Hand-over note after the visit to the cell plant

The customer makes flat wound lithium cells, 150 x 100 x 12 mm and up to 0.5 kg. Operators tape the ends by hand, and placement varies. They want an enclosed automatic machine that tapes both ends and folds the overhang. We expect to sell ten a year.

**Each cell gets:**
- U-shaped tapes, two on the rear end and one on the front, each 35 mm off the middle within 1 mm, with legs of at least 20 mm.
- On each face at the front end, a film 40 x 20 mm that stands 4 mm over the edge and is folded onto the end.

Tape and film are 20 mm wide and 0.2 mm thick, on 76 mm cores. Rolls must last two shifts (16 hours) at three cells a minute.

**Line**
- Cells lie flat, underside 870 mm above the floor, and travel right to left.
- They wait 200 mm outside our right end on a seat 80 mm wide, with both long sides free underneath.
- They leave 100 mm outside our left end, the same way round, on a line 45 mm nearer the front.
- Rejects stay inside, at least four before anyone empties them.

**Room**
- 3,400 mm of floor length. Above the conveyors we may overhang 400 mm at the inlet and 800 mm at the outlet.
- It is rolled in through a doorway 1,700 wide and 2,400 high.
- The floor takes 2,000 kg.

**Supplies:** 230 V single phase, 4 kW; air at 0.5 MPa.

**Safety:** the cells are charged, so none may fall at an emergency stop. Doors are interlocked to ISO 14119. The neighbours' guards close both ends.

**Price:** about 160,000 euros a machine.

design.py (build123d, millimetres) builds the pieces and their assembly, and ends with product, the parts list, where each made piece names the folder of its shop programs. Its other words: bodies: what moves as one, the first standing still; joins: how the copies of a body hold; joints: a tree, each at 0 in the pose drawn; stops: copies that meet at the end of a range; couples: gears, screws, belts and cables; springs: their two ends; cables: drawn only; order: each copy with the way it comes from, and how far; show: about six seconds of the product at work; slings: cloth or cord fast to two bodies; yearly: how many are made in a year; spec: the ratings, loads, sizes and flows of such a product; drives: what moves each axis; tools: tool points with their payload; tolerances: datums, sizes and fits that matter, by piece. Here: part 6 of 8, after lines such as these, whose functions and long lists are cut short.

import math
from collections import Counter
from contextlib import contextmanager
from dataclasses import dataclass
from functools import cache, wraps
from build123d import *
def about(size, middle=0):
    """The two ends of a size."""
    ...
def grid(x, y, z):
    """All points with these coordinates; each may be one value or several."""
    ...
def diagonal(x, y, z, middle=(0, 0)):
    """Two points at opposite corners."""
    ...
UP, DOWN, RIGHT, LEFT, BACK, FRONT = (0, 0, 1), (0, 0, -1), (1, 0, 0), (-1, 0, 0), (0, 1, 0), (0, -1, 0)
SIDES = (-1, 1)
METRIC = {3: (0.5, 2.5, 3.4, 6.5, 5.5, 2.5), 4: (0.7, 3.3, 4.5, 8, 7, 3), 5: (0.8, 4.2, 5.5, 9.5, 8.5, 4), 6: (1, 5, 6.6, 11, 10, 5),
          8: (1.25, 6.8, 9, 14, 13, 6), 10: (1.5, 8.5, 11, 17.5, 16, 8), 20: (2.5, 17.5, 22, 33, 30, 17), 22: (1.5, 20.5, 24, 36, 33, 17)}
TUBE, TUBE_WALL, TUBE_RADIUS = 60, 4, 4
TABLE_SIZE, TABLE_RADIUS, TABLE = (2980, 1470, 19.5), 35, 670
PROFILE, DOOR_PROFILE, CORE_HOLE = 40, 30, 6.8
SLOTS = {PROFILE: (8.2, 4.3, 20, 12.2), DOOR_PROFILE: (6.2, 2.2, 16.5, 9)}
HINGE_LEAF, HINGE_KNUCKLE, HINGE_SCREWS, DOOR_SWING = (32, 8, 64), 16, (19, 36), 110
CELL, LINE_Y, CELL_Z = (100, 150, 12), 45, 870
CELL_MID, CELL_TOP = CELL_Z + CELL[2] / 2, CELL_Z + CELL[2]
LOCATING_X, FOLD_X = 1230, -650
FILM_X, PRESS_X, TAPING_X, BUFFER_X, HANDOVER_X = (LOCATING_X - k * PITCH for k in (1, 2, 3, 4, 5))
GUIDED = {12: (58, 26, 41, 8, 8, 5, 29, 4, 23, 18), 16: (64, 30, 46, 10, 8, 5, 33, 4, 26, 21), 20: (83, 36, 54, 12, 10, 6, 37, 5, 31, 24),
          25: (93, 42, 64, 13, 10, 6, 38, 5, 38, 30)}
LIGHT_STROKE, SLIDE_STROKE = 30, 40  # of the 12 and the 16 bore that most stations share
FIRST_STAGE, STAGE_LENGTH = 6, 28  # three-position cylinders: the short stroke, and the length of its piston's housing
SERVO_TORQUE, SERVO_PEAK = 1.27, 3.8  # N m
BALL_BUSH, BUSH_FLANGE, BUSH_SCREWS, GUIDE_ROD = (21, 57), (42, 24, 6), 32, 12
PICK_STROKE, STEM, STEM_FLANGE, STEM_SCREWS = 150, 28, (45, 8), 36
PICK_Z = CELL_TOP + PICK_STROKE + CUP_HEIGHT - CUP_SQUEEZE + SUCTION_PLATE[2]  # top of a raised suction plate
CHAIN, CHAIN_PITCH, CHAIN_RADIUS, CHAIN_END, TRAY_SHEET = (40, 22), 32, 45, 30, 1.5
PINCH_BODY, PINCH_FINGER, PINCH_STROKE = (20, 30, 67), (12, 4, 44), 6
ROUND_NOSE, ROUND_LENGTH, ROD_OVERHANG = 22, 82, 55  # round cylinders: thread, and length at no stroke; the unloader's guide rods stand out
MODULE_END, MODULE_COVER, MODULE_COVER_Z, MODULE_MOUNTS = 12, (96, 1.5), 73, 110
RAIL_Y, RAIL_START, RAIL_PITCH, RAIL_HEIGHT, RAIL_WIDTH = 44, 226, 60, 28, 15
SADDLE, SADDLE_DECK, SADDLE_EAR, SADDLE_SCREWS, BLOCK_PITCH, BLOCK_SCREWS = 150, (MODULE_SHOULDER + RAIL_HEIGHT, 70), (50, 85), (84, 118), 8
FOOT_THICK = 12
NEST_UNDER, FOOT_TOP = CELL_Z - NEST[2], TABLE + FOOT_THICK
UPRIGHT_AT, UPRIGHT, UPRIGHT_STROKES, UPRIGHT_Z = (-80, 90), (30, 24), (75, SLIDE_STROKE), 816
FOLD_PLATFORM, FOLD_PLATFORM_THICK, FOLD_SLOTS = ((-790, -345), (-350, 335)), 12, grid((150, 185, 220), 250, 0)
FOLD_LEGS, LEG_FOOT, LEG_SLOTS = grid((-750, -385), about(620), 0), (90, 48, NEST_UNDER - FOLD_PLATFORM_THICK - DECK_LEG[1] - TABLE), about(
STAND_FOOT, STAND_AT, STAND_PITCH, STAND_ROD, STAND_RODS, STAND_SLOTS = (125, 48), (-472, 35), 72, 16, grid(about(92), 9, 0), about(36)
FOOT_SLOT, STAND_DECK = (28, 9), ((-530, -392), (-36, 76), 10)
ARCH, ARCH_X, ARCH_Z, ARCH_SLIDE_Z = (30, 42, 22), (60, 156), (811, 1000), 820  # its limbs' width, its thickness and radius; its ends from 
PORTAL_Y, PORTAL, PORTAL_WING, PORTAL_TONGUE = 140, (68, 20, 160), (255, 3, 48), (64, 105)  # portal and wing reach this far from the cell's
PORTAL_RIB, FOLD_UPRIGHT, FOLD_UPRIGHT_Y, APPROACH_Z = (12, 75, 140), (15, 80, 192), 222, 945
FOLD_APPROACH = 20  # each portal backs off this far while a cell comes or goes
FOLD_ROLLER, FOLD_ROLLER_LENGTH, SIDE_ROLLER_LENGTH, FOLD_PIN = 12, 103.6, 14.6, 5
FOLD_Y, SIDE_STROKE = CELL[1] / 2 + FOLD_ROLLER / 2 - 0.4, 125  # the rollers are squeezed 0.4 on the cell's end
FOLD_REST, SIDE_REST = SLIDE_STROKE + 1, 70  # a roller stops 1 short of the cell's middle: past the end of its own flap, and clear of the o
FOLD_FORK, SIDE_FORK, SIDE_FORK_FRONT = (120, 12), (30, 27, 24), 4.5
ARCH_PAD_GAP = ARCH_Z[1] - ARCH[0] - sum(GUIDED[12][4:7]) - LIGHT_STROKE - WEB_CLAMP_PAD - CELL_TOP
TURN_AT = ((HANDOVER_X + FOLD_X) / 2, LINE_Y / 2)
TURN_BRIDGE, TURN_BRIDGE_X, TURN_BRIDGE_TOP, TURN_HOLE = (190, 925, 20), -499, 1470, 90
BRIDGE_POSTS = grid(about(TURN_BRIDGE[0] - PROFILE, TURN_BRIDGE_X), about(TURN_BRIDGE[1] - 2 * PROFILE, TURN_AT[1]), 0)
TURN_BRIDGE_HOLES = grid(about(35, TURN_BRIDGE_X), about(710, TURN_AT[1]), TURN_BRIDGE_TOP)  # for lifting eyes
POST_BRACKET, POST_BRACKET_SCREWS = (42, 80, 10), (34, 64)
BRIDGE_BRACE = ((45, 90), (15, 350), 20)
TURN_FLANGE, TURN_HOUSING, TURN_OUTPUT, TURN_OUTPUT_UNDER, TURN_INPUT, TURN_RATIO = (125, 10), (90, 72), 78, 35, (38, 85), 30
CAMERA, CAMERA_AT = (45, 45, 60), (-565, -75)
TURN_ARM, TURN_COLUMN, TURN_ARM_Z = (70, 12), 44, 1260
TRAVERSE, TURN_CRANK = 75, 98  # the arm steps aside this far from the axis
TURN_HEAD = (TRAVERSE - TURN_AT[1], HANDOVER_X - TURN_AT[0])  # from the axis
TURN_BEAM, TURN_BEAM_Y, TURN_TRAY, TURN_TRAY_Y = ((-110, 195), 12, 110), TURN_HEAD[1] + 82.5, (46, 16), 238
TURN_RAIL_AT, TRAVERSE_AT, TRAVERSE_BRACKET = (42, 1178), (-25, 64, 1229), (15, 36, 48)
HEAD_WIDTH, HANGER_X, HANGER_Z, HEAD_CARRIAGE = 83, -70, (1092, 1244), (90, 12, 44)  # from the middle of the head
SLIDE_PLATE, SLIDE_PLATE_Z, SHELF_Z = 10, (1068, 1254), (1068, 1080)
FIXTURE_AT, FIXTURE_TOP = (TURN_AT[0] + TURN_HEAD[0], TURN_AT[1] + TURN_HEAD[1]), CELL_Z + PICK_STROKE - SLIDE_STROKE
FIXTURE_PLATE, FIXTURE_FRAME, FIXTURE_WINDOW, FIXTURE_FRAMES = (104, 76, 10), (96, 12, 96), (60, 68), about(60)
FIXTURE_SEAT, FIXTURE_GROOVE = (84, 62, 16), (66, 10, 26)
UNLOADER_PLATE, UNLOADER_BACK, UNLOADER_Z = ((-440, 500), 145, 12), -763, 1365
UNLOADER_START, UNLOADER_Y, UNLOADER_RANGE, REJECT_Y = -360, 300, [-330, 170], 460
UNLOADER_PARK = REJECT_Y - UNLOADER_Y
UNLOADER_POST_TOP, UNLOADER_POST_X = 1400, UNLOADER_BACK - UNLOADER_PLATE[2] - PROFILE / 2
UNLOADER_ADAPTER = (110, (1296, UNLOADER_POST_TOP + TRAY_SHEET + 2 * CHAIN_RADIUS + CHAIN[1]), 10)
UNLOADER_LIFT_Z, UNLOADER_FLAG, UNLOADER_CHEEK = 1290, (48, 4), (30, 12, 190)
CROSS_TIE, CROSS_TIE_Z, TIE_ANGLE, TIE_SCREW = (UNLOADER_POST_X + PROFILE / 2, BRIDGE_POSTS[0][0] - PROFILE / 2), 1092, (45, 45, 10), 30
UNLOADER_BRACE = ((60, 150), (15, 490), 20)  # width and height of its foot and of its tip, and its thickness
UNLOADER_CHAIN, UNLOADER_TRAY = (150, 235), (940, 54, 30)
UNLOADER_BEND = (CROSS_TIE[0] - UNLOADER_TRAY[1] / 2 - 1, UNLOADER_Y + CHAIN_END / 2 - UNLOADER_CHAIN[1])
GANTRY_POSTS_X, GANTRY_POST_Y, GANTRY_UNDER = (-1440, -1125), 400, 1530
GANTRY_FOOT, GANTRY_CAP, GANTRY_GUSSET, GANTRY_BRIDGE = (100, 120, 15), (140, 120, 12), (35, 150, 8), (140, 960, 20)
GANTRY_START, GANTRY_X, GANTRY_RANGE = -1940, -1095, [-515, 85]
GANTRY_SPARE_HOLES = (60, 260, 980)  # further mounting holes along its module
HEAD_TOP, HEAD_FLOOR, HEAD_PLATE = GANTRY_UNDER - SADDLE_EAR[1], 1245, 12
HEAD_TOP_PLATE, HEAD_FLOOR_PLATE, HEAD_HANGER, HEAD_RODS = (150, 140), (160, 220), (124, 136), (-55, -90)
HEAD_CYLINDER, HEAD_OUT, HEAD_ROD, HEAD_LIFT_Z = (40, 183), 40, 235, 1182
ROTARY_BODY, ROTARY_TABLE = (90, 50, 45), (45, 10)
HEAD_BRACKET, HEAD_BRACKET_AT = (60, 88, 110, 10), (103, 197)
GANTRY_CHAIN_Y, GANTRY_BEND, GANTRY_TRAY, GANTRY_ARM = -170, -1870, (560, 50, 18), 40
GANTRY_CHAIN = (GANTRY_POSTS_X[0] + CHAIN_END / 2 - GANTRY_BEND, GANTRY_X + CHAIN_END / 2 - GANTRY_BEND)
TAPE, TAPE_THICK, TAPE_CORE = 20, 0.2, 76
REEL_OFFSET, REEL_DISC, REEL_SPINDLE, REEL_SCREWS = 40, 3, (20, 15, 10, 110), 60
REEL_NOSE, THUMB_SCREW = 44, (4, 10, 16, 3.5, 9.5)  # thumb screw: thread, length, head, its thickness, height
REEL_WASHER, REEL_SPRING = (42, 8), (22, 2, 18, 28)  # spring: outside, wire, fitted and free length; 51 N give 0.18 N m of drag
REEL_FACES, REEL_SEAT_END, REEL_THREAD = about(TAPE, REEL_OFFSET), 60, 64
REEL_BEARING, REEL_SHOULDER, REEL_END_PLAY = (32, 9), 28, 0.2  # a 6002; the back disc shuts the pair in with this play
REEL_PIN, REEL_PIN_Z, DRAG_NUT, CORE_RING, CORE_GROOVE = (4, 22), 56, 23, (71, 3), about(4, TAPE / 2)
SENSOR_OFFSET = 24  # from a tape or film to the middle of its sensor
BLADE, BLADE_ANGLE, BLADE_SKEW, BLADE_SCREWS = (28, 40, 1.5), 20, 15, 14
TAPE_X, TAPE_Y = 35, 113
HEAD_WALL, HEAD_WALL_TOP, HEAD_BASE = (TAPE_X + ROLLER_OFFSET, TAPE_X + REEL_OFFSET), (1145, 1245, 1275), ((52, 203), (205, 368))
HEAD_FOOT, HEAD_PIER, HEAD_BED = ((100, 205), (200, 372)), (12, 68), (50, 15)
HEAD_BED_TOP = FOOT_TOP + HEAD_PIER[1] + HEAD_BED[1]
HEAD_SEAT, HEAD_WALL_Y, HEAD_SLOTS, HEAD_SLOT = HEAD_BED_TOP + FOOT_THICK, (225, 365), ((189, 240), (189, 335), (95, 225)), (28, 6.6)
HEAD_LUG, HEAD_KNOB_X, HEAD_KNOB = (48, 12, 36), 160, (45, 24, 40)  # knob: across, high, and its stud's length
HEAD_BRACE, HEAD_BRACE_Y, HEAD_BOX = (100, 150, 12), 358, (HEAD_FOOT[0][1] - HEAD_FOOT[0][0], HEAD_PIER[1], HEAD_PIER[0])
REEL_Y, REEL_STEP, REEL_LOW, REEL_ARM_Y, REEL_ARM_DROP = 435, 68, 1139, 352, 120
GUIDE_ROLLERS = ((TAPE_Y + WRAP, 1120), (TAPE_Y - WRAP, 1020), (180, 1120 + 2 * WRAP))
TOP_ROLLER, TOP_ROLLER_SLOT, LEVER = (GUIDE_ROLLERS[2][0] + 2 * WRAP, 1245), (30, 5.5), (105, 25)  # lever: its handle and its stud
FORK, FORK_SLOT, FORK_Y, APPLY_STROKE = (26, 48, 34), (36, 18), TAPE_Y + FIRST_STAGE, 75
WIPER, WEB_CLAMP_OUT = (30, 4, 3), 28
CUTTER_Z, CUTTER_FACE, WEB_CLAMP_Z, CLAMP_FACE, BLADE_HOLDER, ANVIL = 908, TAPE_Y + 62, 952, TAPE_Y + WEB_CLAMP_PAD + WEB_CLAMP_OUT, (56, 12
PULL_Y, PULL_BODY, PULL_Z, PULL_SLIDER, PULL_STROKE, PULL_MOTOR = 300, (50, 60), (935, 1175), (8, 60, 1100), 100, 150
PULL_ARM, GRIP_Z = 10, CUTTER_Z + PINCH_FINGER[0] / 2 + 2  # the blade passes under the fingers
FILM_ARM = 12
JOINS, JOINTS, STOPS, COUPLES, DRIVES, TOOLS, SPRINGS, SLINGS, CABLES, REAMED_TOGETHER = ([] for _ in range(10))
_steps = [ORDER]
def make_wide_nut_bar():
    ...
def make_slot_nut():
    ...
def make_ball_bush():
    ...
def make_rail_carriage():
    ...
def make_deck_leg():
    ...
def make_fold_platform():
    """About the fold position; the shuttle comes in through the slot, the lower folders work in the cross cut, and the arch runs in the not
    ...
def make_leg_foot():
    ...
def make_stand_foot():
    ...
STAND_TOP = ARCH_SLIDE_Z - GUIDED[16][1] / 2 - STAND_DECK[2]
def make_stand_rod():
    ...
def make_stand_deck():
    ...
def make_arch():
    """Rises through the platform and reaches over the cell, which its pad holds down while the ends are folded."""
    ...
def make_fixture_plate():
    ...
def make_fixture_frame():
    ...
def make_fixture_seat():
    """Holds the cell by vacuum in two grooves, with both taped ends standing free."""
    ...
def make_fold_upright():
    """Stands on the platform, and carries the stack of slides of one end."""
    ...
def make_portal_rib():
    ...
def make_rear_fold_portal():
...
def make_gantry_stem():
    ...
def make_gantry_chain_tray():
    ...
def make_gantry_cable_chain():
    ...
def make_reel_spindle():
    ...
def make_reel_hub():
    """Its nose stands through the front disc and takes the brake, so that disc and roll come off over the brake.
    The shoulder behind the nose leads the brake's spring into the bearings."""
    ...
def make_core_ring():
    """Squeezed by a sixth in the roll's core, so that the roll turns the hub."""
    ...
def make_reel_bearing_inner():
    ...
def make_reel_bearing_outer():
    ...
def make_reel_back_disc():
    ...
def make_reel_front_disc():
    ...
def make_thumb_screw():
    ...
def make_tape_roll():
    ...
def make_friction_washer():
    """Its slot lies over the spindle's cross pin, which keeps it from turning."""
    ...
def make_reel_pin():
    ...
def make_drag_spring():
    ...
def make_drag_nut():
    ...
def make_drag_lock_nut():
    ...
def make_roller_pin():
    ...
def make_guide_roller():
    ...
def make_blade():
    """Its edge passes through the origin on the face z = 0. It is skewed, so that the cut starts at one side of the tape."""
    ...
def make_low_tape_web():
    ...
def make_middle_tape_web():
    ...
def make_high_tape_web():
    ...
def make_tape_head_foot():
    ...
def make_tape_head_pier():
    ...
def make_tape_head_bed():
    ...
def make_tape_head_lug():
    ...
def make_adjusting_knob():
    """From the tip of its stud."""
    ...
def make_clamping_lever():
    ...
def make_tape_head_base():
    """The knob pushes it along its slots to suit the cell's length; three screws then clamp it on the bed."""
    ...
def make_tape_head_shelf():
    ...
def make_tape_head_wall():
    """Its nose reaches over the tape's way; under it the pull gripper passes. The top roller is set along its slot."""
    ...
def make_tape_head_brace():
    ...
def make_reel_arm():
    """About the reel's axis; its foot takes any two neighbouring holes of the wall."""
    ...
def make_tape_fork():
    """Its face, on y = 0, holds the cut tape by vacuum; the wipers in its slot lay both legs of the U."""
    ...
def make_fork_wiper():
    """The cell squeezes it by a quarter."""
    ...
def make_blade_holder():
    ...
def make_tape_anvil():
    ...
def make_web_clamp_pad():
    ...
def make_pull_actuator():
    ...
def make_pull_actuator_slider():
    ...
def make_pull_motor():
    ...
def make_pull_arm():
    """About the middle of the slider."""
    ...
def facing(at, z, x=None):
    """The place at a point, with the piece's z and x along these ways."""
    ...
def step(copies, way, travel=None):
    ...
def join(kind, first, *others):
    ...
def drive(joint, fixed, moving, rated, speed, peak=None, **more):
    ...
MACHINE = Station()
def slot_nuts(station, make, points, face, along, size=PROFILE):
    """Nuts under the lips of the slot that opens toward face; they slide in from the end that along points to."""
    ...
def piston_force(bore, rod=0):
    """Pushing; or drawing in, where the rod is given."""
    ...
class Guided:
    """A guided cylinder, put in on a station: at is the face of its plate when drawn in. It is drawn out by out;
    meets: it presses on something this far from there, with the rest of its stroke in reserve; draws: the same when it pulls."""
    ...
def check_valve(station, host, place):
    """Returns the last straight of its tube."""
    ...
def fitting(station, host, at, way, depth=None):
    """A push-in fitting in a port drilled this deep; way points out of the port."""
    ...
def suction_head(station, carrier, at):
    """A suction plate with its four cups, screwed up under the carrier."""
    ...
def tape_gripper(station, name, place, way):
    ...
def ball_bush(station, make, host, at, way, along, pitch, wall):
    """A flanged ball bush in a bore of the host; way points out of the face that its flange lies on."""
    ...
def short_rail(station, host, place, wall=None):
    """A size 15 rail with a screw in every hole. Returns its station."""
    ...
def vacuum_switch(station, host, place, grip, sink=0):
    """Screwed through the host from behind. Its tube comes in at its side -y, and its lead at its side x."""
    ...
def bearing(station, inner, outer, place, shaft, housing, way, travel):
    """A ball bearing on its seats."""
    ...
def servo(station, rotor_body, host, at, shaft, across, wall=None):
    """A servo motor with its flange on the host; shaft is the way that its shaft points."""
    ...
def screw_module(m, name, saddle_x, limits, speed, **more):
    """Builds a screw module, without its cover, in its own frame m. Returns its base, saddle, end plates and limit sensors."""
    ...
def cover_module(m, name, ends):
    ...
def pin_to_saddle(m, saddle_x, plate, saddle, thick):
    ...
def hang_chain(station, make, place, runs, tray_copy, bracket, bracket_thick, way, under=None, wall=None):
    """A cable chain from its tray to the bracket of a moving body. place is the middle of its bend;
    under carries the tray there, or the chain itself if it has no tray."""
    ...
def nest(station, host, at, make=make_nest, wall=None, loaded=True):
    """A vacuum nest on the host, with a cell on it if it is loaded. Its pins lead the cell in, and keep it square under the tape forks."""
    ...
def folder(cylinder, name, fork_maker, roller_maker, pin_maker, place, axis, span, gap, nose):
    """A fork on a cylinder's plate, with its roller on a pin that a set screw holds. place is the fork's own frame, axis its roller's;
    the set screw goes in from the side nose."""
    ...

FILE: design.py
def fold_head(e, end, platform):
    """The stack of slides that folds one end, drawn backed off. Its own frame: y outward from the cell's middle. Returns its cylinders by name."""
    back, side_x, cylinders = PORTAL_Y + PORTAL[1], -PORTAL[0], {}
    hand, portal_maker = (-1, make_rear_fold_portal) if end == "rear" else (1, make_front_fold_portal)  # both side rollers come from the left
    middle, rib_x = side_x + GUIDED[25][1] / 2, (PORTAL_TONGUE[0] - PORTAL_RIB[0]) / 2
    with e.bench(f"{end} fold head", UP, 150):
        upright = e.put(make_fold_upright, (side_x - FOLD_UPRIGHT[0] / 2, FOLD_UPRIGHT_Y, NEST_UNDER))
        approach = cylinders["portal"] = Guided(e, f"{end} portal", (25, FOLD_APPROACH), (middle, back + FOLD_APPROACH, APPROACH_Z), FRONT, UP, 100, RIGHT)
        e.screw(5, upright, approach.case, grid(side_x, about(36, FOLD_UPRIGHT_Y), about(38, APPROACH_Z)), LEFT, FOLD_UPRIGHT[0], sink=5.5, bite=11)
        h = approach.moving.sub((0, FOLD_APPROACH, 0))
        portal = h.put(portal_maker, (0, PORTAL_Y, NEST_UNDER), FRONT)
        h.screw(5, portal, approach.plate, grid((middle - 12, middle + 2), back, about(36, APPROACH_Z)), FRONT, PORTAL[1], sink=8, bite=8)
        top = NEST_UNDER + PORTAL[2]
        rib = h.put(make_portal_rib, (rib_x, back + PORTAL_RIB[1] / 2, top - PORTAL_RIB[2]), RIGHT)
        h.screw(4, portal, rib, grid(rib_x, back, (top - 20, top - PORTAL_RIB[2] + 20)), FRONT, PORTAL[1], sink=8)
        for place, side in (("upper", 1), ("lower", -1)):
            name, face, y = f"{end} {place} fold", CELL_MID + side * (FOLD_REST + FOLD_FORK[1] / 2), PORTAL_Y - GUIDED[16][1] / 2
            with h.bench(f"{name} slide", FRONT, 40):
                cylinder = cylinders[place] = Guided(h, name, (16, SLIDE_STROKE), (0, y, face), (0, 0, -side), (side, 0, 0), 150)
                unit, fork = folder(cylinder, name, make_fold_fork, make_fold_roller, make_fold_pin,
                                    facing((0, FOLD_Y, CELL_MID + side * FOLD_REST), (0, 0, side), (side, 0, 0)), RIGHT, FOLD_FORK[0], FOLD_ROLLER_LENGTH + 0.4, FRONT)
                unit.screw(4, fork, cylinder.plate, grid(about(26), y - FOLD_Y, FOLD_FORK[1] / 2), DOWN, FOLD_FORK[1], sink=7, bite=7)
            cylinder.flat_on(portal, BACK)
        name, y = f"{end} side fold", PORTAL_Y - GUIDED[12][0] / 2
        with h.bench(f"{name} slide", FRONT, 40):
            cylinder = cylinders["side"] = Guided(h, name, (12, SIDE_STROKE), (hand * (SIDE_REST + SIDE_FORK[2]), y, CELL_MID), (-hand, 0, 0), BACK, 250)
            unit, fork = folder(cylinder, name, make_side_fold_fork, make_side_fold_roller, make_side_fold_pin,
                                facing((hand * SIDE_REST, FOLD_Y, CELL_MID), (0, 0, hand), (hand, 0, 0)), UP, SIDE_FORK[1], SIDE_ROLLER_LENGTH + 0.4, LEFT)
            unit.screw(3, fork, cylinder.plate, grid(SIDE_FORK[2], (14, 21), 0), LEFT, SIDE_FORK[2] - 13, bite=5)
        cylinder.side_on(portal, BACK, PORTAL[1])
    e.screw(6, platform, upright, grid(side_x - FOLD_UPRIGHT[0] / 2, about(56, FOLD_UPRIGHT_Y), NEST_UNDER), DOWN, FOLD_PLATFORM_THICK)
    e.dowel(5, platform, upright, grid(side_x - FOLD_UPRIGHT[0] / 2, about(24, FOLD_UPRIGHT_Y), NEST_UNDER), DOWN, FOLD_PLATFORM_THICK)
    return cylinders


def arch(s):
    """Its slide lies under the platform, on two rod stands whose slotted feet line it up. Returns the slide and the arch."""
    m, rods, back = MACHINE, [], ARCH_X[1]
    for number, side in enumerate(SIDES, 1):
        f = m.sub(facing((STAND_AT[0], STAND_AT[1] + side * STAND_PITCH / 2, FOOT_TOP), UP, (-side, 0, 0)))
        with f.bench(f"rod stand {number}"):
            foot = f.put(make_stand_foot, (0, 0, -FOOT_THICK))
            for leg, spot in zip(f.put_all(make_stand_rod, STAND_RODS), STAND_RODS):
                f.screw(5, foot, leg, [spot], DOWN, FOOT_THICK, sink=6)
                rods.append((leg, f.point(spot)))
        f.screw(8, foot, TABLE_TOP, grid(STAND_SLOTS, 0, -FOOT_THICK), UP, FOOT_THICK, wall=TABLE_SIZE[2], bite=13, drill=False)
    deck = m.put(make_stand_deck, (0, 0, STAND_TOP))
    for leg, (x, y, _) in rods:
        m.screw(5, deck, leg, [(x, y, STAND_TOP)], UP, STAND_DECK[2], sink=5.5, bite=12)
    with s.bench("arch"):
        slide = Guided(s, "arch", (16, SLIDE_STROKE), (back, 0, ARCH_SLIDE_Z), LEFT, BACK, 150)
        frame = slide.moving.put(make_arch, way=LEFT)
        slide.moving.screw(4, frame, slide.plate, grid(back, about(26), (ARCH_SLIDE_Z, ARCH_SLIDE_Z + 10)), LEFT, ARCH[0], sink=7, bite=7)
    s.screw(4, deck, slide.case, diagonal(14, -13, STAND_TOP + STAND_DECK[2], (back + 48, 0)), DOWN, STAND_DECK[2], bite=7)
    return slide, frame


def arch_pad(slide, frame):
    x, under = ARCH_X[0] + GUIDED[12][1] / 2, ARCH_Z[1] - ARCH[0]
    face = under - sum(GUIDED[12][4:7]) - LIGHT_STROKE
    pad = Guided(slide.moving, "arch pad", (12, LIGHT_STROKE), (x, 0, face), DOWN, BACK, 100, LEFT, meets=ARCH_PAD_GAP, after={"arch": SLIDE_STROKE})
    slide.moving.screw(4, frame, pad.case, diagonal(7, 11, under, (x, 0)), UP, ARCH[0], sink=6, bite=6)
    pad.pad()
    return pad


def inspection_fixture(platform):
    """A vacuum seat on an open stand, where a camera checks the tapes before they are folded."""
    s, seat, (_, thick, high) = MACHINE.sub((*FIXTURE_AT, NEST_UNDER)), FIXTURE_PLATE[2], FIXTURE_FRAME
    under, top, pitch = FIXTURE_TOP - FIXTURE_SEAT[2] - NEST_UNDER, FIXTURE_TOP - NEST_UNDER, FIXTURE_GROOVE[2]
    with s.bench("inspection fixture"):
        base = s.put(make_fixture_plate, facing((0, 0, seat), DOWN, RIGHT))
        frames = s.put_all(make_fixture_frame, grid(0, FIXTURE_FRAMES, seat))
        deck = s.put(make_fixture_plate, (0, 0, seat + high))
        for frame, y in zip(frames, FIXTURE_FRAMES):
            s.screw(4, base, frame, grid(about(78), y, seat), DOWN, seat, sink=4.5, bite=11)
            s.screw(4, deck, frame, grid(about(78), y, seat + high), UP, seat, sink=4.5, bite=11)
        block_copy = s.put(make_fixture_seat, (0, 0, under))
        s.screw(4, block_copy, deck, grid(about(64), 0, under), UP, FIXTURE_SEAT[2], sink=5, wall=seat, bite=9)
        for y in about(pitch):
            s.drill(block_copy, (0, y, top), DOWN, 3, FIXTURE_SEAT[2] - 6)
        fitting(s, block_copy, (0, FIXTURE_SEAT[1] / 2, under + 6), BACK, (FIXTURE_SEAT[1] + pitch) / 2 + 2)
    s.screw(4, platform, base, grid(about(64), 0, 0), DOWN, FOLD_PLATFORM_THICK, wall=seat)
    s.dowel(4, platform, base, diagonal(44, 12, 0), DOWN, FOLD_PLATFORM_THICK, seat)
    return s.sub((0, FIXTURE_SEAT[1] / 2, under + 6))


def fold_station():
    """The orange platform. Once the cell is in, the arch holds it down and both portals close up. Their upper and lower rollers fold the films'
    overhang onto the cell's end and iron the tapes' corners; a side roller then runs along each end."""
    s, under, legs = MACHINE.sub((FOLD_X, 0, 0)), NEST_UNDER - FOLD_PLATFORM_THICK, []
    slide, frame = arch(s)
    for number, (x, y, _) in enumerate(FOLD_LEGS, 1):
        f = MACHINE.sub((x, y, TABLE))
        with f.bench(f"platform leg {number}"):
            foot = f.put(make_leg_foot)
            legs.append(f.put(make_deck_leg, (0, 0, LEG_FOOT[2])))
            f.screw(5, foot, legs[-1], [(0, 0, LEG_FOOT[2])], DOWN, LEG_FOOT[2], sink=6, bite=10)
        f.screw(8, foot, TABLE_TOP, grid(LEG_SLOTS, 0, 0), UP, LEG_FOOT[2], wall=TABLE_SIZE[2], bite=14, drill=False)
    with s.bench("fold platform", UP, 260):
        platform = s.put(make_fold_platform, (0, 0, NEST_UNDER))
        heads = {end: fold_head(s.sub(Rot(0, 0, angle)), end, platform) for end, angle in (("rear", 0), ("front", 180))}
        nest(MACHINE, platform, (HANDOVER_X, LINE_Y), wall=FOLD_PLATFORM_THICK, loaded=False)
        fixture = inspection_fixture(platform)
    for leg, (x, y, _) in zip(legs, FOLD_LEGS):
        MACHINE.screw(5, platform, leg, [(x, y, under)], UP, FOLD_PLATFORM_THICK, sink=6, bite=10)
    return heads, (slide, arch_pad(slide, frame)), fixture


def profile_post(make, x, y, top, side):
    """A 40 x 80 post: two screws from under the table, and a bracket on the side x = side."""
    s = MACHINE.sub(facing((x, y, TABLE), UP, (side, 0, 0)))
    post = s.put(make, facing((0, 0, (top - TABLE) / 2), UP, BACK))
    s.screw(8, TABLE_TOP, post, grid(0, about(PROFILE), 0), DOWN, TABLE_SIZE[2], bite=21, travel=140)
    for z in POST_BRACKET_SCREWS:
        slot_nuts(s, make_slot_nut, grid(PROFILE / 2, about(PROFILE), z), RIGHT, UP)
    bracket = s.put(make_post_bracket, (PROFILE / 2, 0, 0))
    s.screw(8, bracket, TABLE_TOP, grid(PROFILE / 2 + POST_BRACKET[0] - 13, about(PROFILE), 0), UP, POST_BRACKET[2], wall=TABLE_SIZE[2], bite=15)
    s.screw(6, bracket, None, grid(PROFILE / 2, about(PROFILE), POST_BRACKET_SCREWS), RIGHT, POST_BRACKET[2], gap=SLOTS[PROFILE][1], bite=6)
    return post


def brace_post(make, sizes, x, y):
    """A brace on the left of a profile post, in line with its front slot."""
    s, ((foot, _), (tip, high), _) = MACHINE.sub((x - PROFILE / 2, y - PROFILE / 2, TABLE)), sizes
    slot_nuts(s, make_slot_nut, [(0, 0, high - 15)], LEFT, UP)
    brace = s.put(make, way=FRONT)
    s.screw(8, TABLE_TOP, brace, grid(about(foot / 2, -foot / 2), 0, 0), DOWN, TABLE_SIZE[2], bite=21, travel=140)
    s.screw(6, brace, None, [(0, 0, high - 15)], LEFT, tip, gap=SLOTS[PROFILE][1], bite=6)


TIE_SEATS = [MACHINE.sub(facing((x, BRIDGE_POSTS[0][1], CROSS_TIE_Z + up * PROFILE / 2), (0, 0, up), (way, 0, 0)))
             for x, way, up in ((CROSS_TIE[0], 1, -1), (CROSS_TIE[0], 1, 1), (CROSS_TIE[1], -1, -1), (CROSS_TIE[1], -1, 1))]


def tie_nuts(seats):
    """The nuts in a post for the cross tie's angles."""
    for s in seats:
        slot_nuts(s, make_slot_nut, grid(0, about(PROFILE), TIE_SCREW), RIGHT, s.way(UP))


def cross_tie():
    """Ties the unloader's front post to the turn bridge at half height, with an angle above and below at each end."""
    m, thick = MACHINE, TIE_ANGLE[2]
    with m.bench("cross tie", FRONT):
        m.put(make_cross_tie, facing((sum(CROSS_TIE) / 2, BRIDGE_POSTS[0][1], CROSS_TIE_Z), RIGHT, BACK))
        angles, spots = [], grid(TIE_SCREW, about(PROFILE), 0)
        for s in TIE_SEATS:
            slot_nuts(s, make_slot_nut, spots, UP, LEFT)
            angles.append(s.put(make_tie_angle))
            s.screw(6, angles[-1], None, spots, UP, thick, gap=SLOTS[PROFILE][1], bite=6)
    for s, angle in zip(TIE_SEATS, angles):
        s.screw(6, angle, None, grid(0, about(PROFILE), TIE_SCREW), RIGHT, thick, gap=SLOTS[PROFILE][1], bite=6)


def unloader():
    """Takes a rejected cell from the fold station to the bin at the rear."""
    m, (along, _, thick), posts = MACHINE, UNLOADER_PLATE, []
    back, post_ys = UNLOADER_BACK - thick, (along[0] + PROFILE, along[1] - PROFILE)
    for y in post_ys:
        posts.append(profile_post(make_unloader_post, UNLOADER_POST_X, y, UNLOADER_POST_TOP, 1 if y < 0 else -1))
        tie_nuts(TIE_SEATS[:2] * (y < 0))
        slot_nuts(m, make_wide_nut_bar, grid(back, about(PROFILE, y), UNLOADER_Z), RIGHT, UP)
    brace_post(make_unloader_brace, UNLOADER_BRACE, UNLOADER_POST_X, post_ys[0])
    beam = m.put(make_unloader_beam, (UNLOADER_BACK, 0, UNLOADER_Z), RIGHT)
    for y in post_ys:
        m.screw(5, beam, None, grid(back, about(PROFILE, y), about(HINGE_SCREWS[1], UNLOADER_Z)), RIGHT, thick, sink=6, gap=SLOTS[PROFILE][1], bite=6)
    module = m.sub(facing((UNLOADER_BACK, UNLOADER_START, UNLOADER_Z), RIGHT, BACK))
    with m.bench("unloader module", RIGHT):
        base, saddle, ends, sensors = screw_module(module, "unloader", UNLOADER_Y - UNLOADER_START, UNLOADER_RANGE, 600)
        cover_module(module, "unloader", ends)
    m.screw(6, beam, base, grid(UNLOADER_BACK, (-270, 340), about(MODULE_MOUNTS, UNLOADER_Z)), LEFT, thick, sink=7, bite=11)
    moving, face = m.on("unloader").sub((0, UNLOADER_Y, 0)), UNLOADER_BACK + SADDLE_EAR[1]
    top, plate_thick = UNLOADER_ADAPTER[1][1], UNLOADER_ADAPTER[2]
    adapter = moving.put(make_unloader_adapter, (face, 0, UNLOADER_Z), RIGHT)
    moving.screw(6, adapter, saddle, grid(face, about(SADDLE_SCREWS[0]), about(SADDLE_SCREWS[1], UNLOADER_Z)), RIGHT, plate_thick, sink=6.5)
    pin_to_saddle(module, UNLOADER_Y - UNLOADER_START, adapter, saddle, plate_thick)
    with moving.bench("unloader lift", RIGHT):
        lift = Guided(moving, "unloader lift", (20, PICK_STROKE), (FOLD_X, 0, UNLOADER_LIFT_Z), DOWN, BACK, 300, after={"unloader": UNLOADER_PARK})
        shaft = lift.moving.put(make_unloader_stem, (FOLD_X, 0, UNLOADER_LIFT_Z), DOWN)
        lift.moving.screw(4, shaft, lift.plate, grid(FOLD_X, about(STEM_SCREWS), UNLOADER_LIFT_Z), DOWN, STEM_FLANGE[1], bite=8)
        lift.moving.dowel(3, shaft, lift.plate, diagonal(13, 13, UNLOADER_LIFT_Z, (FOLD_X, 0)), DOWN, STEM_FLANGE[1])
        head = suction_head(lift.moving, shaft, (FOLD_X, 0, PICK_Z))
        lift.hold()
    lift.flat_on(adapter, LEFT, wall=plate_thick)
    deep, wide, high = UNLOADER_CHEEK
    for y in about(UNLOADER_ADAPTER[0] - wide):
        cheek = moving.put(make_unloader_cheek, (face + plate_thick + deep / 2, y, top - high), RIGHT, 40)
        moving.screw(4, cheek, adapter, grid(face + plate_thick, y, (top - 30, top - high + 30)), RIGHT, deep, sink=8, wall=plate_thick, bite=8)
    bracket = moving.put(make_unloader_chain_bracket, (face, 0, top), travel=20)
    moving.screw(4, bracket, adapter, grid(face + plate_thick / 2, about(24), top), UP, UNLOADER_FLAG[1], bite=8)
    bend_z = top - CHAIN_RADIUS - CHAIN[1] / 2
    trough = m.put(make_unloader_chain_tray, facing((UNLOADER_BEND[0], sum(along) / 2, UNLOADER_POST_TOP), UP, BACK), LEFT)
    for post, y in zip(posts, post_ys):
        m.screw(8, trough, post, grid(UNLOADER_POST_X, about(PROFILE, y), UNLOADER_POST_TOP), UP, TRAY_SHEET, bite=19)
    chain = hang_chain(m, make_unloader_cable_chain, facing((*UNLOADER_BEND, bend_z), UP, BACK), UNLOADER_CHAIN, trough, bracket, UNLOADER_FLAG[1], FRONT)
    return module, sensors, chain, lift, head


def turn_head(turning, beam):
    """The carriage on the beam, and the two stacked lifts that hang from it: the short one reaches the raised fixture, the long one the nests.
    Its own frame stands over the cell."""
    h, (thick, (_, carriage_thick, carriage_high)) = turning.sub((*TURN_HEAD, 0)), (TURN_BEAM[1], HEAD_CARRIAGE)
    back, level, (nose, lug, lug_z) = TURN_BEAM_Y - TURN_HEAD[1], TURN_RAIL_AT[1], TRAVERSE_AT
    face, middle = back - RAIL_HEIGHT, HANGER_X + HEAD_CARRIAGE[0] / 2
    short_rail(turning, beam, facing((TURN_RAIL_AT[0], TURN_BEAM_Y, level), FRONT, RIGHT), thick)
    wide, deep, high = TRAVERSE_BRACKET
    bracket = h.put(make_traverse_bracket, (nose - wide / 2, back - deep / 2, lug_z - high / 2), FRONT)
    h.screw(4, beam, bracket, grid(nose - wide / 2, back, about(36, lug_z)), BACK, thick, sink=5)
    h.tap(bracket, TRAVERSE_AT, LEFT, ROUND_NOSE, 0, wall=wide)
    case, piston = h.put_unit(((make_traverse_cylinder_body, h.body), (make_traverse_cylinder_rod, "traverse")), facing(TRAVERSE_AT, LEFT), RIGHT, 60)
    moving = h.joint("traverse", "slide", (middle, back, level), LEFT, [0, TRAVERSE])
    drive("traverse", case, piston, piston_force(20, 8), 200, piston_force(20))
    runner = moving.put(make_rail_carriage, facing((middle, back, level), FRONT, RIGHT), LEFT, 170)
    carriage = moving.put(make_turn_carriage, (middle, face - carriage_thick / 2, level - carriage_high / 2), FRONT)
    moving.screw(4, carriage, runner, grid(about(BLOCK_SCREWS, middle), face, about(BLOCK_SCREWS, level)), FRONT, carriage_thick, sink=6, bite=4)
    hanger = moving.put(make_turn_hanger, (HANGER_X, 0, HANGER_Z[0]), LEFT, 30)
    moving.screw(5, hanger, carriage, grid(HANGER_X, face - carriage_thick / 2, about(28, level)), LEFT, HEAD_PLATE, bite=13)
    moving.screw(4, hanger, piston, [(HANGER_X, lug, lug_z)], LEFT, HEAD_PLATE)
    x = HANGER_X + GUIDED[16][1] / 2
    upper = Guided(moving, "short turn lift", (16, SLIDE_STROKE), (x, 0, SHELF_Z[1]), DOWN, FRONT, 200, FRONT)
    upper.flat_on(hanger, LEFT, wall=HEAD_PLATE)
    shelf = upper.moving.put(make_turn_shelf, (sum(SHELF_X) / 2, 0, SHELF_Z[0]), DOWN)
    upper.moving.screw(4, shelf, upper.plate, grid(about(14, x), about(40), SHELF_Z[1]), DOWN, SHELF_Z[1] - SHELF_Z[0], sink=7, bite=7)
    plate = upper.moving.put(make_turn_slide_plate, (SHELF_X[1] + SLIDE_PLATE / 2, 0, SLIDE_PLATE_Z[0]), FRONT)
    upper.moving.screw(4, plate, shelf, grid(SHELF_X[1], about(64), sum(SHELF_Z) / 2), RIGHT, SLIDE_PLATE, sink=4.5, bite=11)
    with h.bench("turn pickup", FRONT):
        lower = Guided(upper.moving, "long turn lift", (20, PICK_STROKE), (0, 0, PICK_Z), DOWN, FRONT, 300, after={"unloader": UNLOADER_PARK, "traverse": TRAVERSE, "turn": -90})
        pickup = suction_head(lower.moving, lower.plate, facing((0, 0, PICK_Z), UP, BACK))
    lower.flat_on(plate, LEFT, wall=SLIDE_PLATE)
    for lift in (upper, lower):
        lift.hold(narrow=True)
    return moving, upper, lower, pickup

def turn_handler():
    """A beam on a cranked arm. Its head takes a cell from the hand-over nest, shows it to the camera on the raised fixture a quarter turn on,
    and sets it in the fold station after another quarter; the unloader waits over the bin meanwhile."""
    m, under = MACHINE, TURN_BRIDGE_TOP - TURN_BRIDGE[2]
    posts = [profile_post(make_bridge_post, x, y, under, -1 if x < TURN_BRIDGE_X and y < 0 else 1) for x, y, _ in BRIDGE_POSTS]
    brace_post(make_bridge_brace, BRIDGE_BRACE, *BRIDGE_POSTS[2][:2])
    tie_nuts(TIE_SEATS[2:])
    cross_tie()
    s, (axis, reach) = m.sub((*TURN_AT, 0)), TURN_INPUT
    with m.bench("turn bridge", UP, 50):
        bridge = m.put(make_turn_bridge, (TURN_BRIDGE_X, TURN_AT[1], TURN_BRIDGE_TOP))
        for spot in TURN_BRIDGE_HOLES:
            m.tap(bridge, spot, DOWN, 8, 0, wall=TURN_BRIDGE[2])
        for at in (CAMERA_AT, FIXTURE_AT):
            m.screw(4, bridge, m.put(make_vision_sensor, (*at, under), DOWN, 40), diagonal(14, 14, under, at), UP, TURN_BRIDGE[2], sink=7, bite=7)
        housing, output = s.copy(make_turn_reducer, (0, 0, TURN_BRIDGE_TOP)), s.copy(make_turn_reducer_output, (0, 0, TURN_BRIDGE_TOP), "turn")
        worm = s.copy(make_turn_reducer_input, facing((0, reach, TURN_BRIDGE_TOP + axis), FRONT), "turn motor")
        step([housing, output, worm], UP)
        s.screw(6, housing, bridge, grid(about(77), about(77), TURN_BRIDGE_TOP), UP, TURN_FLANGE[1], bite=10)
        motor, rotor = servo(s, "turn motor", housing, (0, reach, TURN_BRIDGE_TOP + axis), FRONT, RIGHT)
        join("clamp", worm, rotor)
        turning = s.joint("turn", "hinge", (0, 0, TURN_BRIDGE_TOP), UP, [-90, 90], after={"unloader": UNLOADER_PARK})  # the drive's absolute encoder sets both ends
        COUPLES.append({"follows": "turn motor", "drive": "turn", "ratio": TURN_RATIO, "between": [worm.name, output.name], "unit": True})
        drive("turn", motor, rotor, round(0.8 * TURN_RATIO * SERVO_TORQUE), 360, round(0.8 * TURN_RATIO * SERVO_PEAK))
        flange, top = TURN_BRIDGE_TOP - TURN_OUTPUT_UNDER, TURN_ARM_Z + TURN_ARM[1]
        column = turning.put(make_turn_column, (0, 0, flange), DOWN)
        turning.screw(5, column, output, grid(about(44), about(44), flange), DOWN, 10)
        turning.dowel(5, column, output, grid(about(62), 0, flange), DOWN, 10)
        (left, right), thick, _ = TURN_BEAM
        with turning.bench("turn beam", DOWN, 40):
            arm, middle = turning.put(make_turn_arm, (0, 0, TURN_ARM_Z)), (left + right) / 2
            beam = turning.put(make_turn_beam, (0, TURN_BEAM_Y, TURN_ARM_Z), DOWN)
            turning.screw(5, arm, beam, grid((left + 20, middle - 80, middle + 40, right - 20), TURN_BEAM_Y + thick / 2, TURN_ARM_Z), UP, TURN_ARM[1], sink=6)
            trough = turning.put(make_turn_tray, (middle, TURN_TRAY_Y, top))
            turning.screw(4, trough, arm, grid(about(200, middle), TURN_TRAY_Y + 10, top), UP, TRAY_SHEET, wall=TURN_ARM[1], bite=9)
            head = turn_head(turning, beam)
        turning.screw(6, arm, column, grid(about(19), about(19), top), DOWN, TURN_ARM[1])
        turning.dowel(4, arm, column, grid(about(34), 0, top), DOWN, TURN_ARM[1])
    for post, (x, y, _) in zip(posts, BRIDGE_POSTS):
        m.screw(8, bridge, post, grid(x, about(PROFILE, y), under), UP, TURN_BRIDGE[2], sink=9, bite=20)
    return turning, *head


def gantry_head(head, saddle):
    """Hangs under the saddle: a lift on two rods, a turn actuator and the suction plate."""
    floor_under, rods = HEAD_FLOOR - HEAD_PLATE, (HEAD_RODS, (-HEAD_RODS[0], -HEAD_RODS[1]))
    with head.bench("gantry head", DOWN, 60):
        deck = head.put(make_gantry_head_floor, (0, 0, HEAD_FLOOR))
        case, piston = head.put_unit(((make_gantry_cylinder_body, "gantry"), (make_gantry_cylinder_rod, "gantry lift")), (0, 0, HEAD_FLOOR))
        head.screw(5, deck, case, [(side * 14, side * 14, HEAD_FLOOR) for side in SIDES], DOWN, HEAD_PLATE, sink=6)
        valve = check_valve(head, case, facing((0, -HEAD_CYLINDER[0] / 2, HEAD_FLOOR + 11), FRONT, UP))
        (x, y), (_, reach, high, thick) = HEAD_BRACKET_AT, HEAD_BRACKET
        bracket = head.put(make_gantry_head_bracket, facing((x, y, HEAD_FLOOR + high), DOWN, BACK))
        head.screw(4, deck, bracket, grid(about(36, x), y + thick / 2, HEAD_FLOOR), DOWN, HEAD_PLATE, sink=5)
        switch = vacuum_switch(head, bracket, facing((x, y + reach - 22, HEAD_FLOOR + high - thick), DOWN, LEFT), thick)
        hangers = head.put_all(make_gantry_hanger, grid(about(HEAD_HANGER[0]), 0, HEAD_FLOOR))
        top = head.put(make_gantry_head_plate, (0, 0, HEAD_TOP))
        for hanger, x in zip(hangers, about(HEAD_HANGER[0])):
            head.screw(5, deck, hanger, grid(x, about(HEAD_HANGER[1] - 30), HEAD_FLOOR), DOWN, HEAD_PLATE, sink=6)
            head.screw(5, top, hanger, grid(x, about(HEAD_HANGER[1] - 30), HEAD_TOP - HEAD_PLATE), UP, HEAD_PLATE, sink=6)
        for x, y in rods:
            ball_bush(head, make_ball_bush, deck, (x, y, floor_under), DOWN, RIGHT, BUSH_SCREWS, HEAD_PLATE)
        lift = head.joint("gantry lift", "slide", (0, 0, HEAD_LIFT_Z), DOWN, [-HEAD_OUT, PICK_STROKE - HEAD_OUT])
        drive("gantry lift", case, piston, piston_force(25, 12), 300, piston_force(25))
        guides = lift.put_all(make_gantry_guide_rod, [(x, y, HEAD_LIFT_Z) for x, y in rods], UP, 150)
        under = HEAD_LIFT_Z - HEAD_PLATE
        plate = lift.put(make_gantry_lift_plate, (0, 0, under), DOWN)
        for host, (x, y) in zip((*guides, piston), (*rods, (0, 0))):
            lift.screw(6, plate, host, [(x, y, HEAD_LIFT_Z)], DOWN, HEAD_PLATE, sink=7, bite=11)
        for guide, (x, y) in zip(guides, rods):
            flag = lift.put(make_gantry_rod_flag, (x, y, HEAD_LIFT_Z + HEAD_ROD))
            lift.screw(6, flag, guide, [(x, y, HEAD_LIFT_Z + HEAD_ROD)], UP, 5, bite=11)
        actuator, table_copy = lift.put_unit(((make_rotary_actuator_body, "gantry lift"), (make_rotary_actuator_table, "pickup turn")), (0, 0, under), DOWN)
        lift.screw(5, actuator, plate, grid(about(70), 0, under), DOWN, ROTARY_BODY[2], sink=ROTARY_BODY[2] - 15, wall=HEAD_PLATE, bite=10)
        turning = lift.joint("pickup turn", "hinge", (0, 0, GANTRY_STEM_TOP), UP, [0, 180])
        drive("pickup turn", actuator, table_copy, 1, 360)
        shaft = turning.put(make_gantry_stem, (0, 0, GANTRY_STEM_TOP), DOWN)
        turning.screw(4, shaft, table_copy, grid(0, about(STEM_SCREWS), GANTRY_STEM_TOP), DOWN, STEM_FLANGE[1], bite=8)
        turning.dowel(3, shaft, table_copy, diagonal(13, 13, GANTRY_STEM_TOP), DOWN, STEM_FLANGE[1])
        pickup = suction_head(turning, shaft, (0, 0, PICK_Z - HEAD_OUT))
    head.screw(6, top, saddle, [(side * SADDLE_SCREWS[0] / 2, side * y, HEAD_TOP) for side in SIDES for y in reversed(about(SADDLE_SCREWS[1]))], DOWN, HEAD_PLATE, singly=True)
    return top, valve, lift, pickup, switch


def gantry():
    """Lifts the finished cell off the shuttle, turns it, and carries it out of the left end."""
    m, cap_under, caps = MACHINE, GANTRY_UNDER - GANTRY_CAP[2], {}
    bend_z = HEAD_TOP - HEAD_PLATE - CHAIN_RADIUS - CHAIN[1] / 2
    floor = bend_z - CHAIN_RADIUS - CHAIN[1] / 2 - TRAY_SHEET
    for number, (x, y, _) in enumerate(grid(GANTRY_POSTS_X, about(2 * GANTRY_POST_Y), 0), 1):
        s = m.sub((x, y, 0))
        with s.bench(f"gantry post {number}"):
            post = s.put(make_gantry_post, (0, 0, POST_MIDDLE))
            foot, caps[x, y] = s.put(make_gantry_foot, (0, 0, TABLE), DOWN), s.put(make_gantry_cap, (0, 0, cap_under))
            gussets = [s.put(make_gantry_gusset, facing((side * TUBE / 2, TUBE_RADIUS + (GANTRY_GUSSET[2] - TUBE) / 2, cap_under), (0, -side, 0), (side, 0, 0)), FRONT) for side in SIDES]
            join("weld", post, foot, caps[x, y], *gussets)
            join("weld", caps[x, y], *gussets)
            if number == 1:
                middle = (TUBE / 2 + GANTRY_CHAIN_Y + GANTRY_TRAY[1] / 2 + GANTRY_POST_Y) / 2
                arm = s.put(make_gantry_chain_arm, facing((0, middle, floor - GANTRY_ARM / 2), BACK, RIGHT), BACK)
                join("weld", arm, post, s.put(make_tray_gusset, facing((-GANTRY_ARM / 2, GANTRY_CHAIN_Y - y, floor), BACK, LEFT), LEFT))
        s.screw(8, foot, TABLE_TOP, grid(about(GANTRY_FOOT[0] - 26), about(GANTRY_FOOT[1] - 26), TABLE), UP, GANTRY_FOOT[2], sink=9, wall=TABLE_SIZE[2], bite=14)
    bridges = m.put_all(make_gantry_bridge, grid(GANTRY_POSTS_X, 0, GANTRY_UNDER))
    for (x, y), cap in caps.items():
        m.screw(8, bridges[GANTRY_POSTS_X.index(x)], cap, grid(x, about(88, y), GANTRY_UNDER), UP, GANTRY_BRIDGE[2], sink=12, wall=GANTRY_CAP[2])
    module, head = m.sub(facing((GANTRY_START, 0, GANTRY_UNDER), DOWN, RIGHT)), m.on("gantry").sub((GANTRY_X, 0, 0))
    with m.bench("gantry module", LEFT, 1100):
        base, saddle, ends, sensors = screw_module(module, "gantry", GANTRY_X - GANTRY_START, GANTRY_RANGE, 800)
        cover_module(module, "gantry", ends)
        top, valve, lift, pickup, switch = gantry_head(head, saddle)
        pin_to_saddle(module, GANTRY_X - GANTRY_START, top, saddle, HEAD_PLATE)
    for spot in grid(GANTRY_SPARE_HOLES, about(MODULE_MOUNTS), 0):
        module.tap(base, spot, UP, 6, 9)
    for bridge, x in zip(bridges, GANTRY_POSTS_X):
        m.screw(6, bridge, base, grid(about(104, x), about(MODULE_MOUNTS), GANTRY_UNDER), UP, GANTRY_BRIDGE[2], sink=7, bite=12)
    trough = m.put(make_gantry_chain_tray, (GANTRY_BEND + GANTRY_CHAIN[0] + 45 - GANTRY_TRAY[0] / 2, GANTRY_CHAIN_Y, floor))
    chain = hang_chain(m, make_gantry_cable_chain, (GANTRY_BEND, GANTRY_CHAIN_Y, bend_z), GANTRY_CHAIN, trough, top, HEAD_PLATE, LEFT, arm, TUBE_WALL)
    return module, sensors, chain, valve, lift, pickup, switch


def reel(station, name, arm, place, roll_maker, back_maker, front_maker):
    """A tape reel on a fixed spindle; a spring presses the friction washer on its hub. Two thumb screws free the front disc and the roll."""
    s, (back, front) = station.sub(place), REEL_FACES
    turning = s.on(name)
    with s.bench(name, travel=60):
        spindle = s.put(make_reel_spindle)
        with s.bench(f"{name} hub"):
            hub = turning.put(make_reel_hub, (0, 0, back))
            turning.put(make_core_ring, (0, 0, REEL_OFFSET), travel=20)
            for z in (REEL_BEARING[1], 0):
                bearing(s, make_reel_bearing_inner, make_reel_bearing_outer, (0, 0, back + REEL_END_PLAY + z), spindle, hub, DOWN, 30)
            disc = turning.put(back_maker, facing((0, 0, back), DOWN, BACK), DOWN)
            turning.screw(4, disc, hub, grid(0, about(REEL_SCREWS), back), DOWN, REEL_DISC, wall=TAPE, bite=7)
        seat = front + REEL_DISC + REEL_WASHER[1]
        s.drill(spindle, (0, REEL_SPINDLE[1] / 2, REEL_PIN_Z), FRONT, REEL_PIN[0], REEL_SPINDLE[1], through=True)
        join("press", s.put(make_reel_pin, facing((0, -REEL_PIN[1] / 2, REEL_PIN_Z), BACK), BACK, 40), spindle)
        washer = s.put(make_friction_washer, facing((0, 0, front + REEL_DISC), UP, BACK))
        spring = s.put(make_drag_spring, (0, 0, seat))
        outer = (0, 0, seat + REEL_SPRING[2] + DRAG_NUT)
        s.put(make_drag_nut, facing(outer, DOWN))
        s.put(make_drag_lock_nut, outer)
        turning.put(roll_maker, (0, 0, back))
        disc, spots = turning.put(front_maker, (0, 0, front)), grid(about(REEL_SCREWS), 0, front + REEL_DISC)
        for x, y, z in spots:
            turning.drill(disc, (x, y, z), DOWN, METRIC[THUMB_SCREW[0]][2], REEL_DISC, through=True)
            turning.tap(hub, (x, y, front), DOWN, THUMB_SCREW[0], 0, wall=TAPE)
        turning.put_all(make_thumb_screw, spots, travel=15)
    s.screw(8, arm, spindle, [(0, 0, 0)], DOWN, FILM_ARM, bite=13)
    s.joint(name, "hinge", (0, 0, REEL_OFFSET), UP, holds_by=[washer.name, hub.name])
    SPRINGS.append({"copy": spring.name, "from": [s.body, s.point((0, 0, seat))], "to": [s.body, s.point((0, 0, seat + REEL_SPRING[2]))]})


def roller_on_pin(s, name, pin_maker=make_roller_pin, roller_maker=make_guide_roller):
    with s.bench(name, travel=40):
        pin = s.put(pin_maker)
        s.joint(name, "hinge", (0, 0, TAPE), UP).put(roller_maker, (0, 0, 0.2), DOWN)
    return pin


def guide_roller(station, name, wall, place, grip):
    s = station.sub(place)
    s.screw(5, wall, roller_on_pin(s, name), [(0, 0, 0)], DOWN, grip, sink=grip - 9)


def head_pedestal(h, name):
    """The stepped box under a tape head: a foot, two piers and the bed. Returns the bed."""
    (x0, x1), (y0, y1), (thick, high) = *HEAD_FOOT, HEAD_PIER
    middle, ends = (x0 + x1) / 2, (y0 + thick / 2, y1 - thick / 2)
    with h.bench(f"{name} pedestal"):
        foot = h.put(make_tape_head_foot, (0, 0, TABLE))
        piers = h.put_all(make_tape_head_pier, grid(middle, ends, FOOT_TOP))
        for pier, y in zip(piers, ends):
            h.screw(5, foot, pier, grid(about(80, middle), y, FOOT_TOP), DOWN, FOOT_THICK, sink=6)
    h.screw(8, foot, TABLE_TOP, grid((x0 + 14, x1 - 14), (y0 + 34, y1 - 34), TABLE), UP, FOOT_THICK, wall=TABLE_SIZE[2], bite=13)
    h.dowel(6, foot, TABLE_TOP, grid((x0 + 14, x1 - 14), (y0 + y1) / 2, TABLE), UP, FOOT_THICK)
    bed = h.put(make_tape_head_bed, (0, 0, FOOT_TOP + high))
    for pier, y in zip(piers, ends):
        h.screw(5, bed, pier, grid(about(80, middle), y, FOOT_TOP + high), UP, HEAD_BED[1], sink=6)
    return bed


def head_knob(h, bed):
    (_, thick, high), end, low, level = HEAD_LUG, HEAD_FOOT[1][1], HEAD_BED_TOP - HEAD_BED[1], HEAD_BED_TOP + FOOT_THICK / 2
    lug = h.put(make_tape_head_lug, (HEAD_KNOB_X, end + thick / 2, low), BACK, 30)
    h.screw(5, lug, bed, grid(about(32, HEAD_KNOB_X), end, low + HEAD_BED[1] / 2), BACK, thick, sink=6)
    h.tap(lug, (HEAD_KNOB_X, end + thick, level), FRONT, 8, 0, wall=thick)
    h.put(make_adjusting_knob, facing((HEAD_KNOB_X, HEAD_BASE[1][1], level), BACK), BACK, 20)


def blade(station, holder, place, over=False):
    """Its flat face looks to the piece that it cuts off. over: that face is the one away from the holder."""
    s = station.sub(place)
    knife = s.put(make_blade, facing((0, 0, BLADE[2]), DOWN, LEFT) if over else Location(), travel=20)
    s.screw(3, knife, holder, grid(about(BLADE_SCREWS), BLADE[1] - 6, 0), UP, BLADE[2], bite=6.5, drill=not over)


def thread_tape(station, make, place, anchor):
    web = station.copy(make, place)
    _steps[-1].append({"put": [web.name], "in_place": "threaded"})
    join("glue", web, anchor)  # its adhesive clings lightly to the non-stick face, and peels off as it is drawn


def tape_head(name, x, angle, level):
    """Pulls a length of tape down in front of the cell's end. The fork takes it on its first stage, the blade cuts it,
    the gripper lets go and drops clear, and the fork lays it round the end as a U."""
    h, (face, back) = MACHINE.sub(Pos(x, LINE_Y) * Rot(0, 0, angle)), HEAD_WALL
    thick, small = back - face, GUIDED[12][0]
    waits = {"after": {"taping slide": -UPRIGHT_STROKES[0]}} if name == "head B" else {}  # the open taping clamp stands in front of it
    bed, (near, far), (deep, high, plate) = head_pedestal(h, name), HEAD_WALL_Y, HEAD_BOX
    with h.bench(name, BACK, 150):
        base = h.put(make_tape_head_base, (0, 0, HEAD_BED_TOP))
        wall = h.put(make_tape_head_wall, (face, 0, HEAD_SEAT))
        h.screw(6, base, wall, grid(face + thick / 2, (near + 15, far - 25), HEAD_SEAT), DOWN, FOOT_THICK, sink=7, bite=15)
        h.dowel(5, base, wall, grid(face + thick / 2, (near + 35, far - 45), HEAD_SEAT), DOWN, FOOT_THICK)
        brace = h.put(make_tape_head_brace, (back, HEAD_BRACE_Y, HEAD_SEAT))
        h.screw(5, base, brace, [(back + HEAD_BRACE[0] - 25, HEAD_BRACE_Y, HEAD_SEAT)], DOWN, FOOT_THICK, sink=6)
        h.screw(5, wall, brace, grid(back, HEAD_BRACE_Y, (HEAD_SEAT + 60, HEAD_SEAT + HEAD_BRACE[1] - 18)), LEFT, thick, sink=6)
        side_x, box_y = back + HEAD_BRACE[0] - plate / 2, HEAD_BRACE_Y - (HEAD_BRACE[2] + deep) / 2
        side_plate = h.put(make_tape_head_pier, facing((side_x, box_y, HEAD_SEAT), UP, BACK))
        h.screw(5, base, side_plate, grid(side_x, about(80, box_y), HEAD_SEAT), DOWN, FOOT_THICK, sink=6)
        shelf = h.put(make_tape_head_shelf, (back + HEAD_BRACE[0] / 2, box_y, HEAD_SEAT + high))
        h.screw(5, shelf, side_plate, grid(side_x, about(80, box_y), HEAD_SEAT + high), UP, plate, sink=6)
        h.screw(5, wall, shelf, grid(back, about(70, box_y), HEAD_SEAT + high + plate / 2), LEFT, thick, sink=6)
        top = h.sub(facing((face, *TOP_ROLLER), LEFT))
        roller_on_pin(top, f"{name} top roller")
        h.put(make_clamping_lever, facing((back, *TOP_ROLLER), RIGHT, UP), RIGHT, 30)
        apply_face = FORK_Y + FORK[1]
        applicator = Guided(h, f"{name} applicator", (20, APPLY_STROKE, FIRST_STAGE), (face - GUIDED[20][0] / 2, apply_face, CELL_MID), FRONT, RIGHT, 150, LEFT, **waits)
        applicator.side_on(wall, RIGHT, thick)
        fork = applicator.moving.put(make_tape_fork, (TAPE_X, FORK_Y, CELL_MID), FRONT)
        applicator.moving.screw(4, fork, applicator.plate, grid(about(15, TAPE_X), apply_face, CELL_MID), FRONT, FORK[1], sink=FORK[1] - 6, bite=6)
        wipers = [facing((TAPE_X, FORK_Y + 1, CELL_MID - side * FORK_SLOT[1] / 2), (0, 0, side), (side, 0, 0)) for side in SIDES]
        join("glue", fork, *applicator.moving.put_all(make_fork_wiper, wipers, FRONT, 30))
        for z in about(FORK[2] - 9, CELL_MID):
            h.drill(fork, (TAPE_X, FORK_Y, z), BACK, 4, FORK[1] - 4)
        fitting(applicator.moving, fork, (TAPE_X, apply_face - 5, CELL_MID - FORK[2] / 2), DOWN, FORK[2] - 4)

        cutter = Guided(h, f"{name} cutter", (12, LIGHT_STROKE), (face - small / 2, CUTTER_FACE, CUTTER_Z), FRONT, RIGHT, 300, LEFT, **waits)
        cutter.side_on(wall, RIGHT, thick)
        holder = cutter.moving.put(make_blade_holder, (face - small / 2, CUTTER_FACE - BLADE_HOLDER[1] / 2, CUTTER_Z - BLADE_HOLDER[2]), FRONT)
        cutter.moving.screw(4, holder, cutter.plate, grid(about(44, face - small / 2), CUTTER_FACE, CUTTER_Z - BLADE_HOLDER[2] / 2), FRONT, BLADE_HOLDER[1], sink=7, bite=7)
        blade(cutter.moving, holder, (TAPE_X - 2, CUTTER_FACE - BLADE[1], CUTTER_Z))

        clamp = Guided(h, f"{name} web clamp", (12, LIGHT_STROKE), (face - small / 2, CLAMP_FACE + TAPE_THICK / 2, WEB_CLAMP_Z), FRONT, RIGHT, 300, LEFT, out=WEB_CLAMP_OUT, meets=0)
        clamp.side_on(wall, RIGHT, thick)
        join("glue", clamp.moving.put(make_web_clamp_pad, facing((TAPE_X, CLAMP_FACE + TAPE_THICK / 2 - WEB_CLAMP_OUT, WEB_CLAMP_Z), FRONT, RIGHT), FRONT), clamp.plate)
        anvil_y = TAPE_Y - TAPE_THICK / 2 - ANVIL[1] / 2
        anvil = h.put(make_tape_anvil, (face - ANVIL[0] / 2, anvil_y, WEB_CLAMP_Z - ANVIL[2] / 2), FRONT)
        h.screw(4, wall, anvil, grid(face, anvil_y, about(12, WEB_CLAMP_Z)), RIGHT, thick, sink=5, bite=10)
        for number, (y, z) in enumerate(GUIDE_ROLLERS, 1):
            guide_roller(h, f"{name} roller {number}", wall, facing((face, y, z), LEFT), thick)
        sensor = tape_sensor(h, wall, facing((face, TAPE_Y + SENSOR_OFFSET, 1065), LEFT, UP), thick)

        seat, slider_face = (back, PULL_Y, PULL_Z[0]), back + PULL_BODY[0] + PULL_SLIDER[0]
        case, slider, motor = h.put_unit(((make_pull_actuator, "frame"), (make_pull_actuator_slider, f"{name} pull"), (make_pull_motor, "frame")), seat, RIGHT)
        h.screw(5, wall, case, grid(back, about(36, PULL_Y), (PULL_Z[0] + 50, HEAD_WALL_TOP[0] - 5)), LEFT, thick, sink=6)
        pull = h.joint(f"{name} pull", "slide", (slider_face, PULL_Y, PULL_SLIDER[2]), DOWN, [0, PULL_STROKE])
        drive(f"{name} pull", motor, slider, 180, 250, 540, brake=True)
        with h.bench(f"{name} pull arm", RIGHT):
            arm = pull.put(make_pull_arm, (slider_face, PULL_Y, PULL_SLIDER[2]))
            _, gripper = tape_gripper(pull, f"{name} grip", facing((slider_face - PINCH_BODY[2], TAPE_Y, GRIP_Z), LEFT, UP), LEFT)
            pull.screw(4, arm, gripper, grid(slider_face, about(16, TAPE_Y), GRIP_Z), RIGHT, PULL_ARM, bite=6)
        pull.screw(4, arm, slider, [(slider_face, PULL_Y + side * 14, PULL_SLIDER[2] + side * 14) for side in SIDES], RIGHT, PULL_ARM, bite=6)

        reel_z = REEL_LOW + level * REEL_STEP
        reel_arm = h.put(make_reel_arm, (back, REEL_Y, reel_z), BACK)
        h.screw(6, reel_arm, wall, grid(back, REEL_ARM_Y, (reel_z - REEL_ARM_DROP, reel_z - REEL_ARM_DROP - REEL_STEP)), RIGHT, FILM_ARM, wall=thick, bite=13)
        reel(h, f"{name} reel", reel_arm, facing((back, REEL_Y, reel_z), LEFT), make_tape_roll, make_reel_back_disc, make_reel_front_disc)
        thread_tape(h, (make_low_tape_web, make_middle_tape_web, make_high_tape_web)[level], facing((TAPE_X, 0, 0), RIGHT, BACK), anvil)
    h.screw(6, base, bed, [(*at, HEAD_BED_TOP) for at in HEAD_SLOTS], UP, FOOT_THICK, wall=HEAD_BED[1], bite=13, drill=False, singly=True)
    head_knob(h, bed)
    return h, applicator, cutter, clamp, pull, sensor
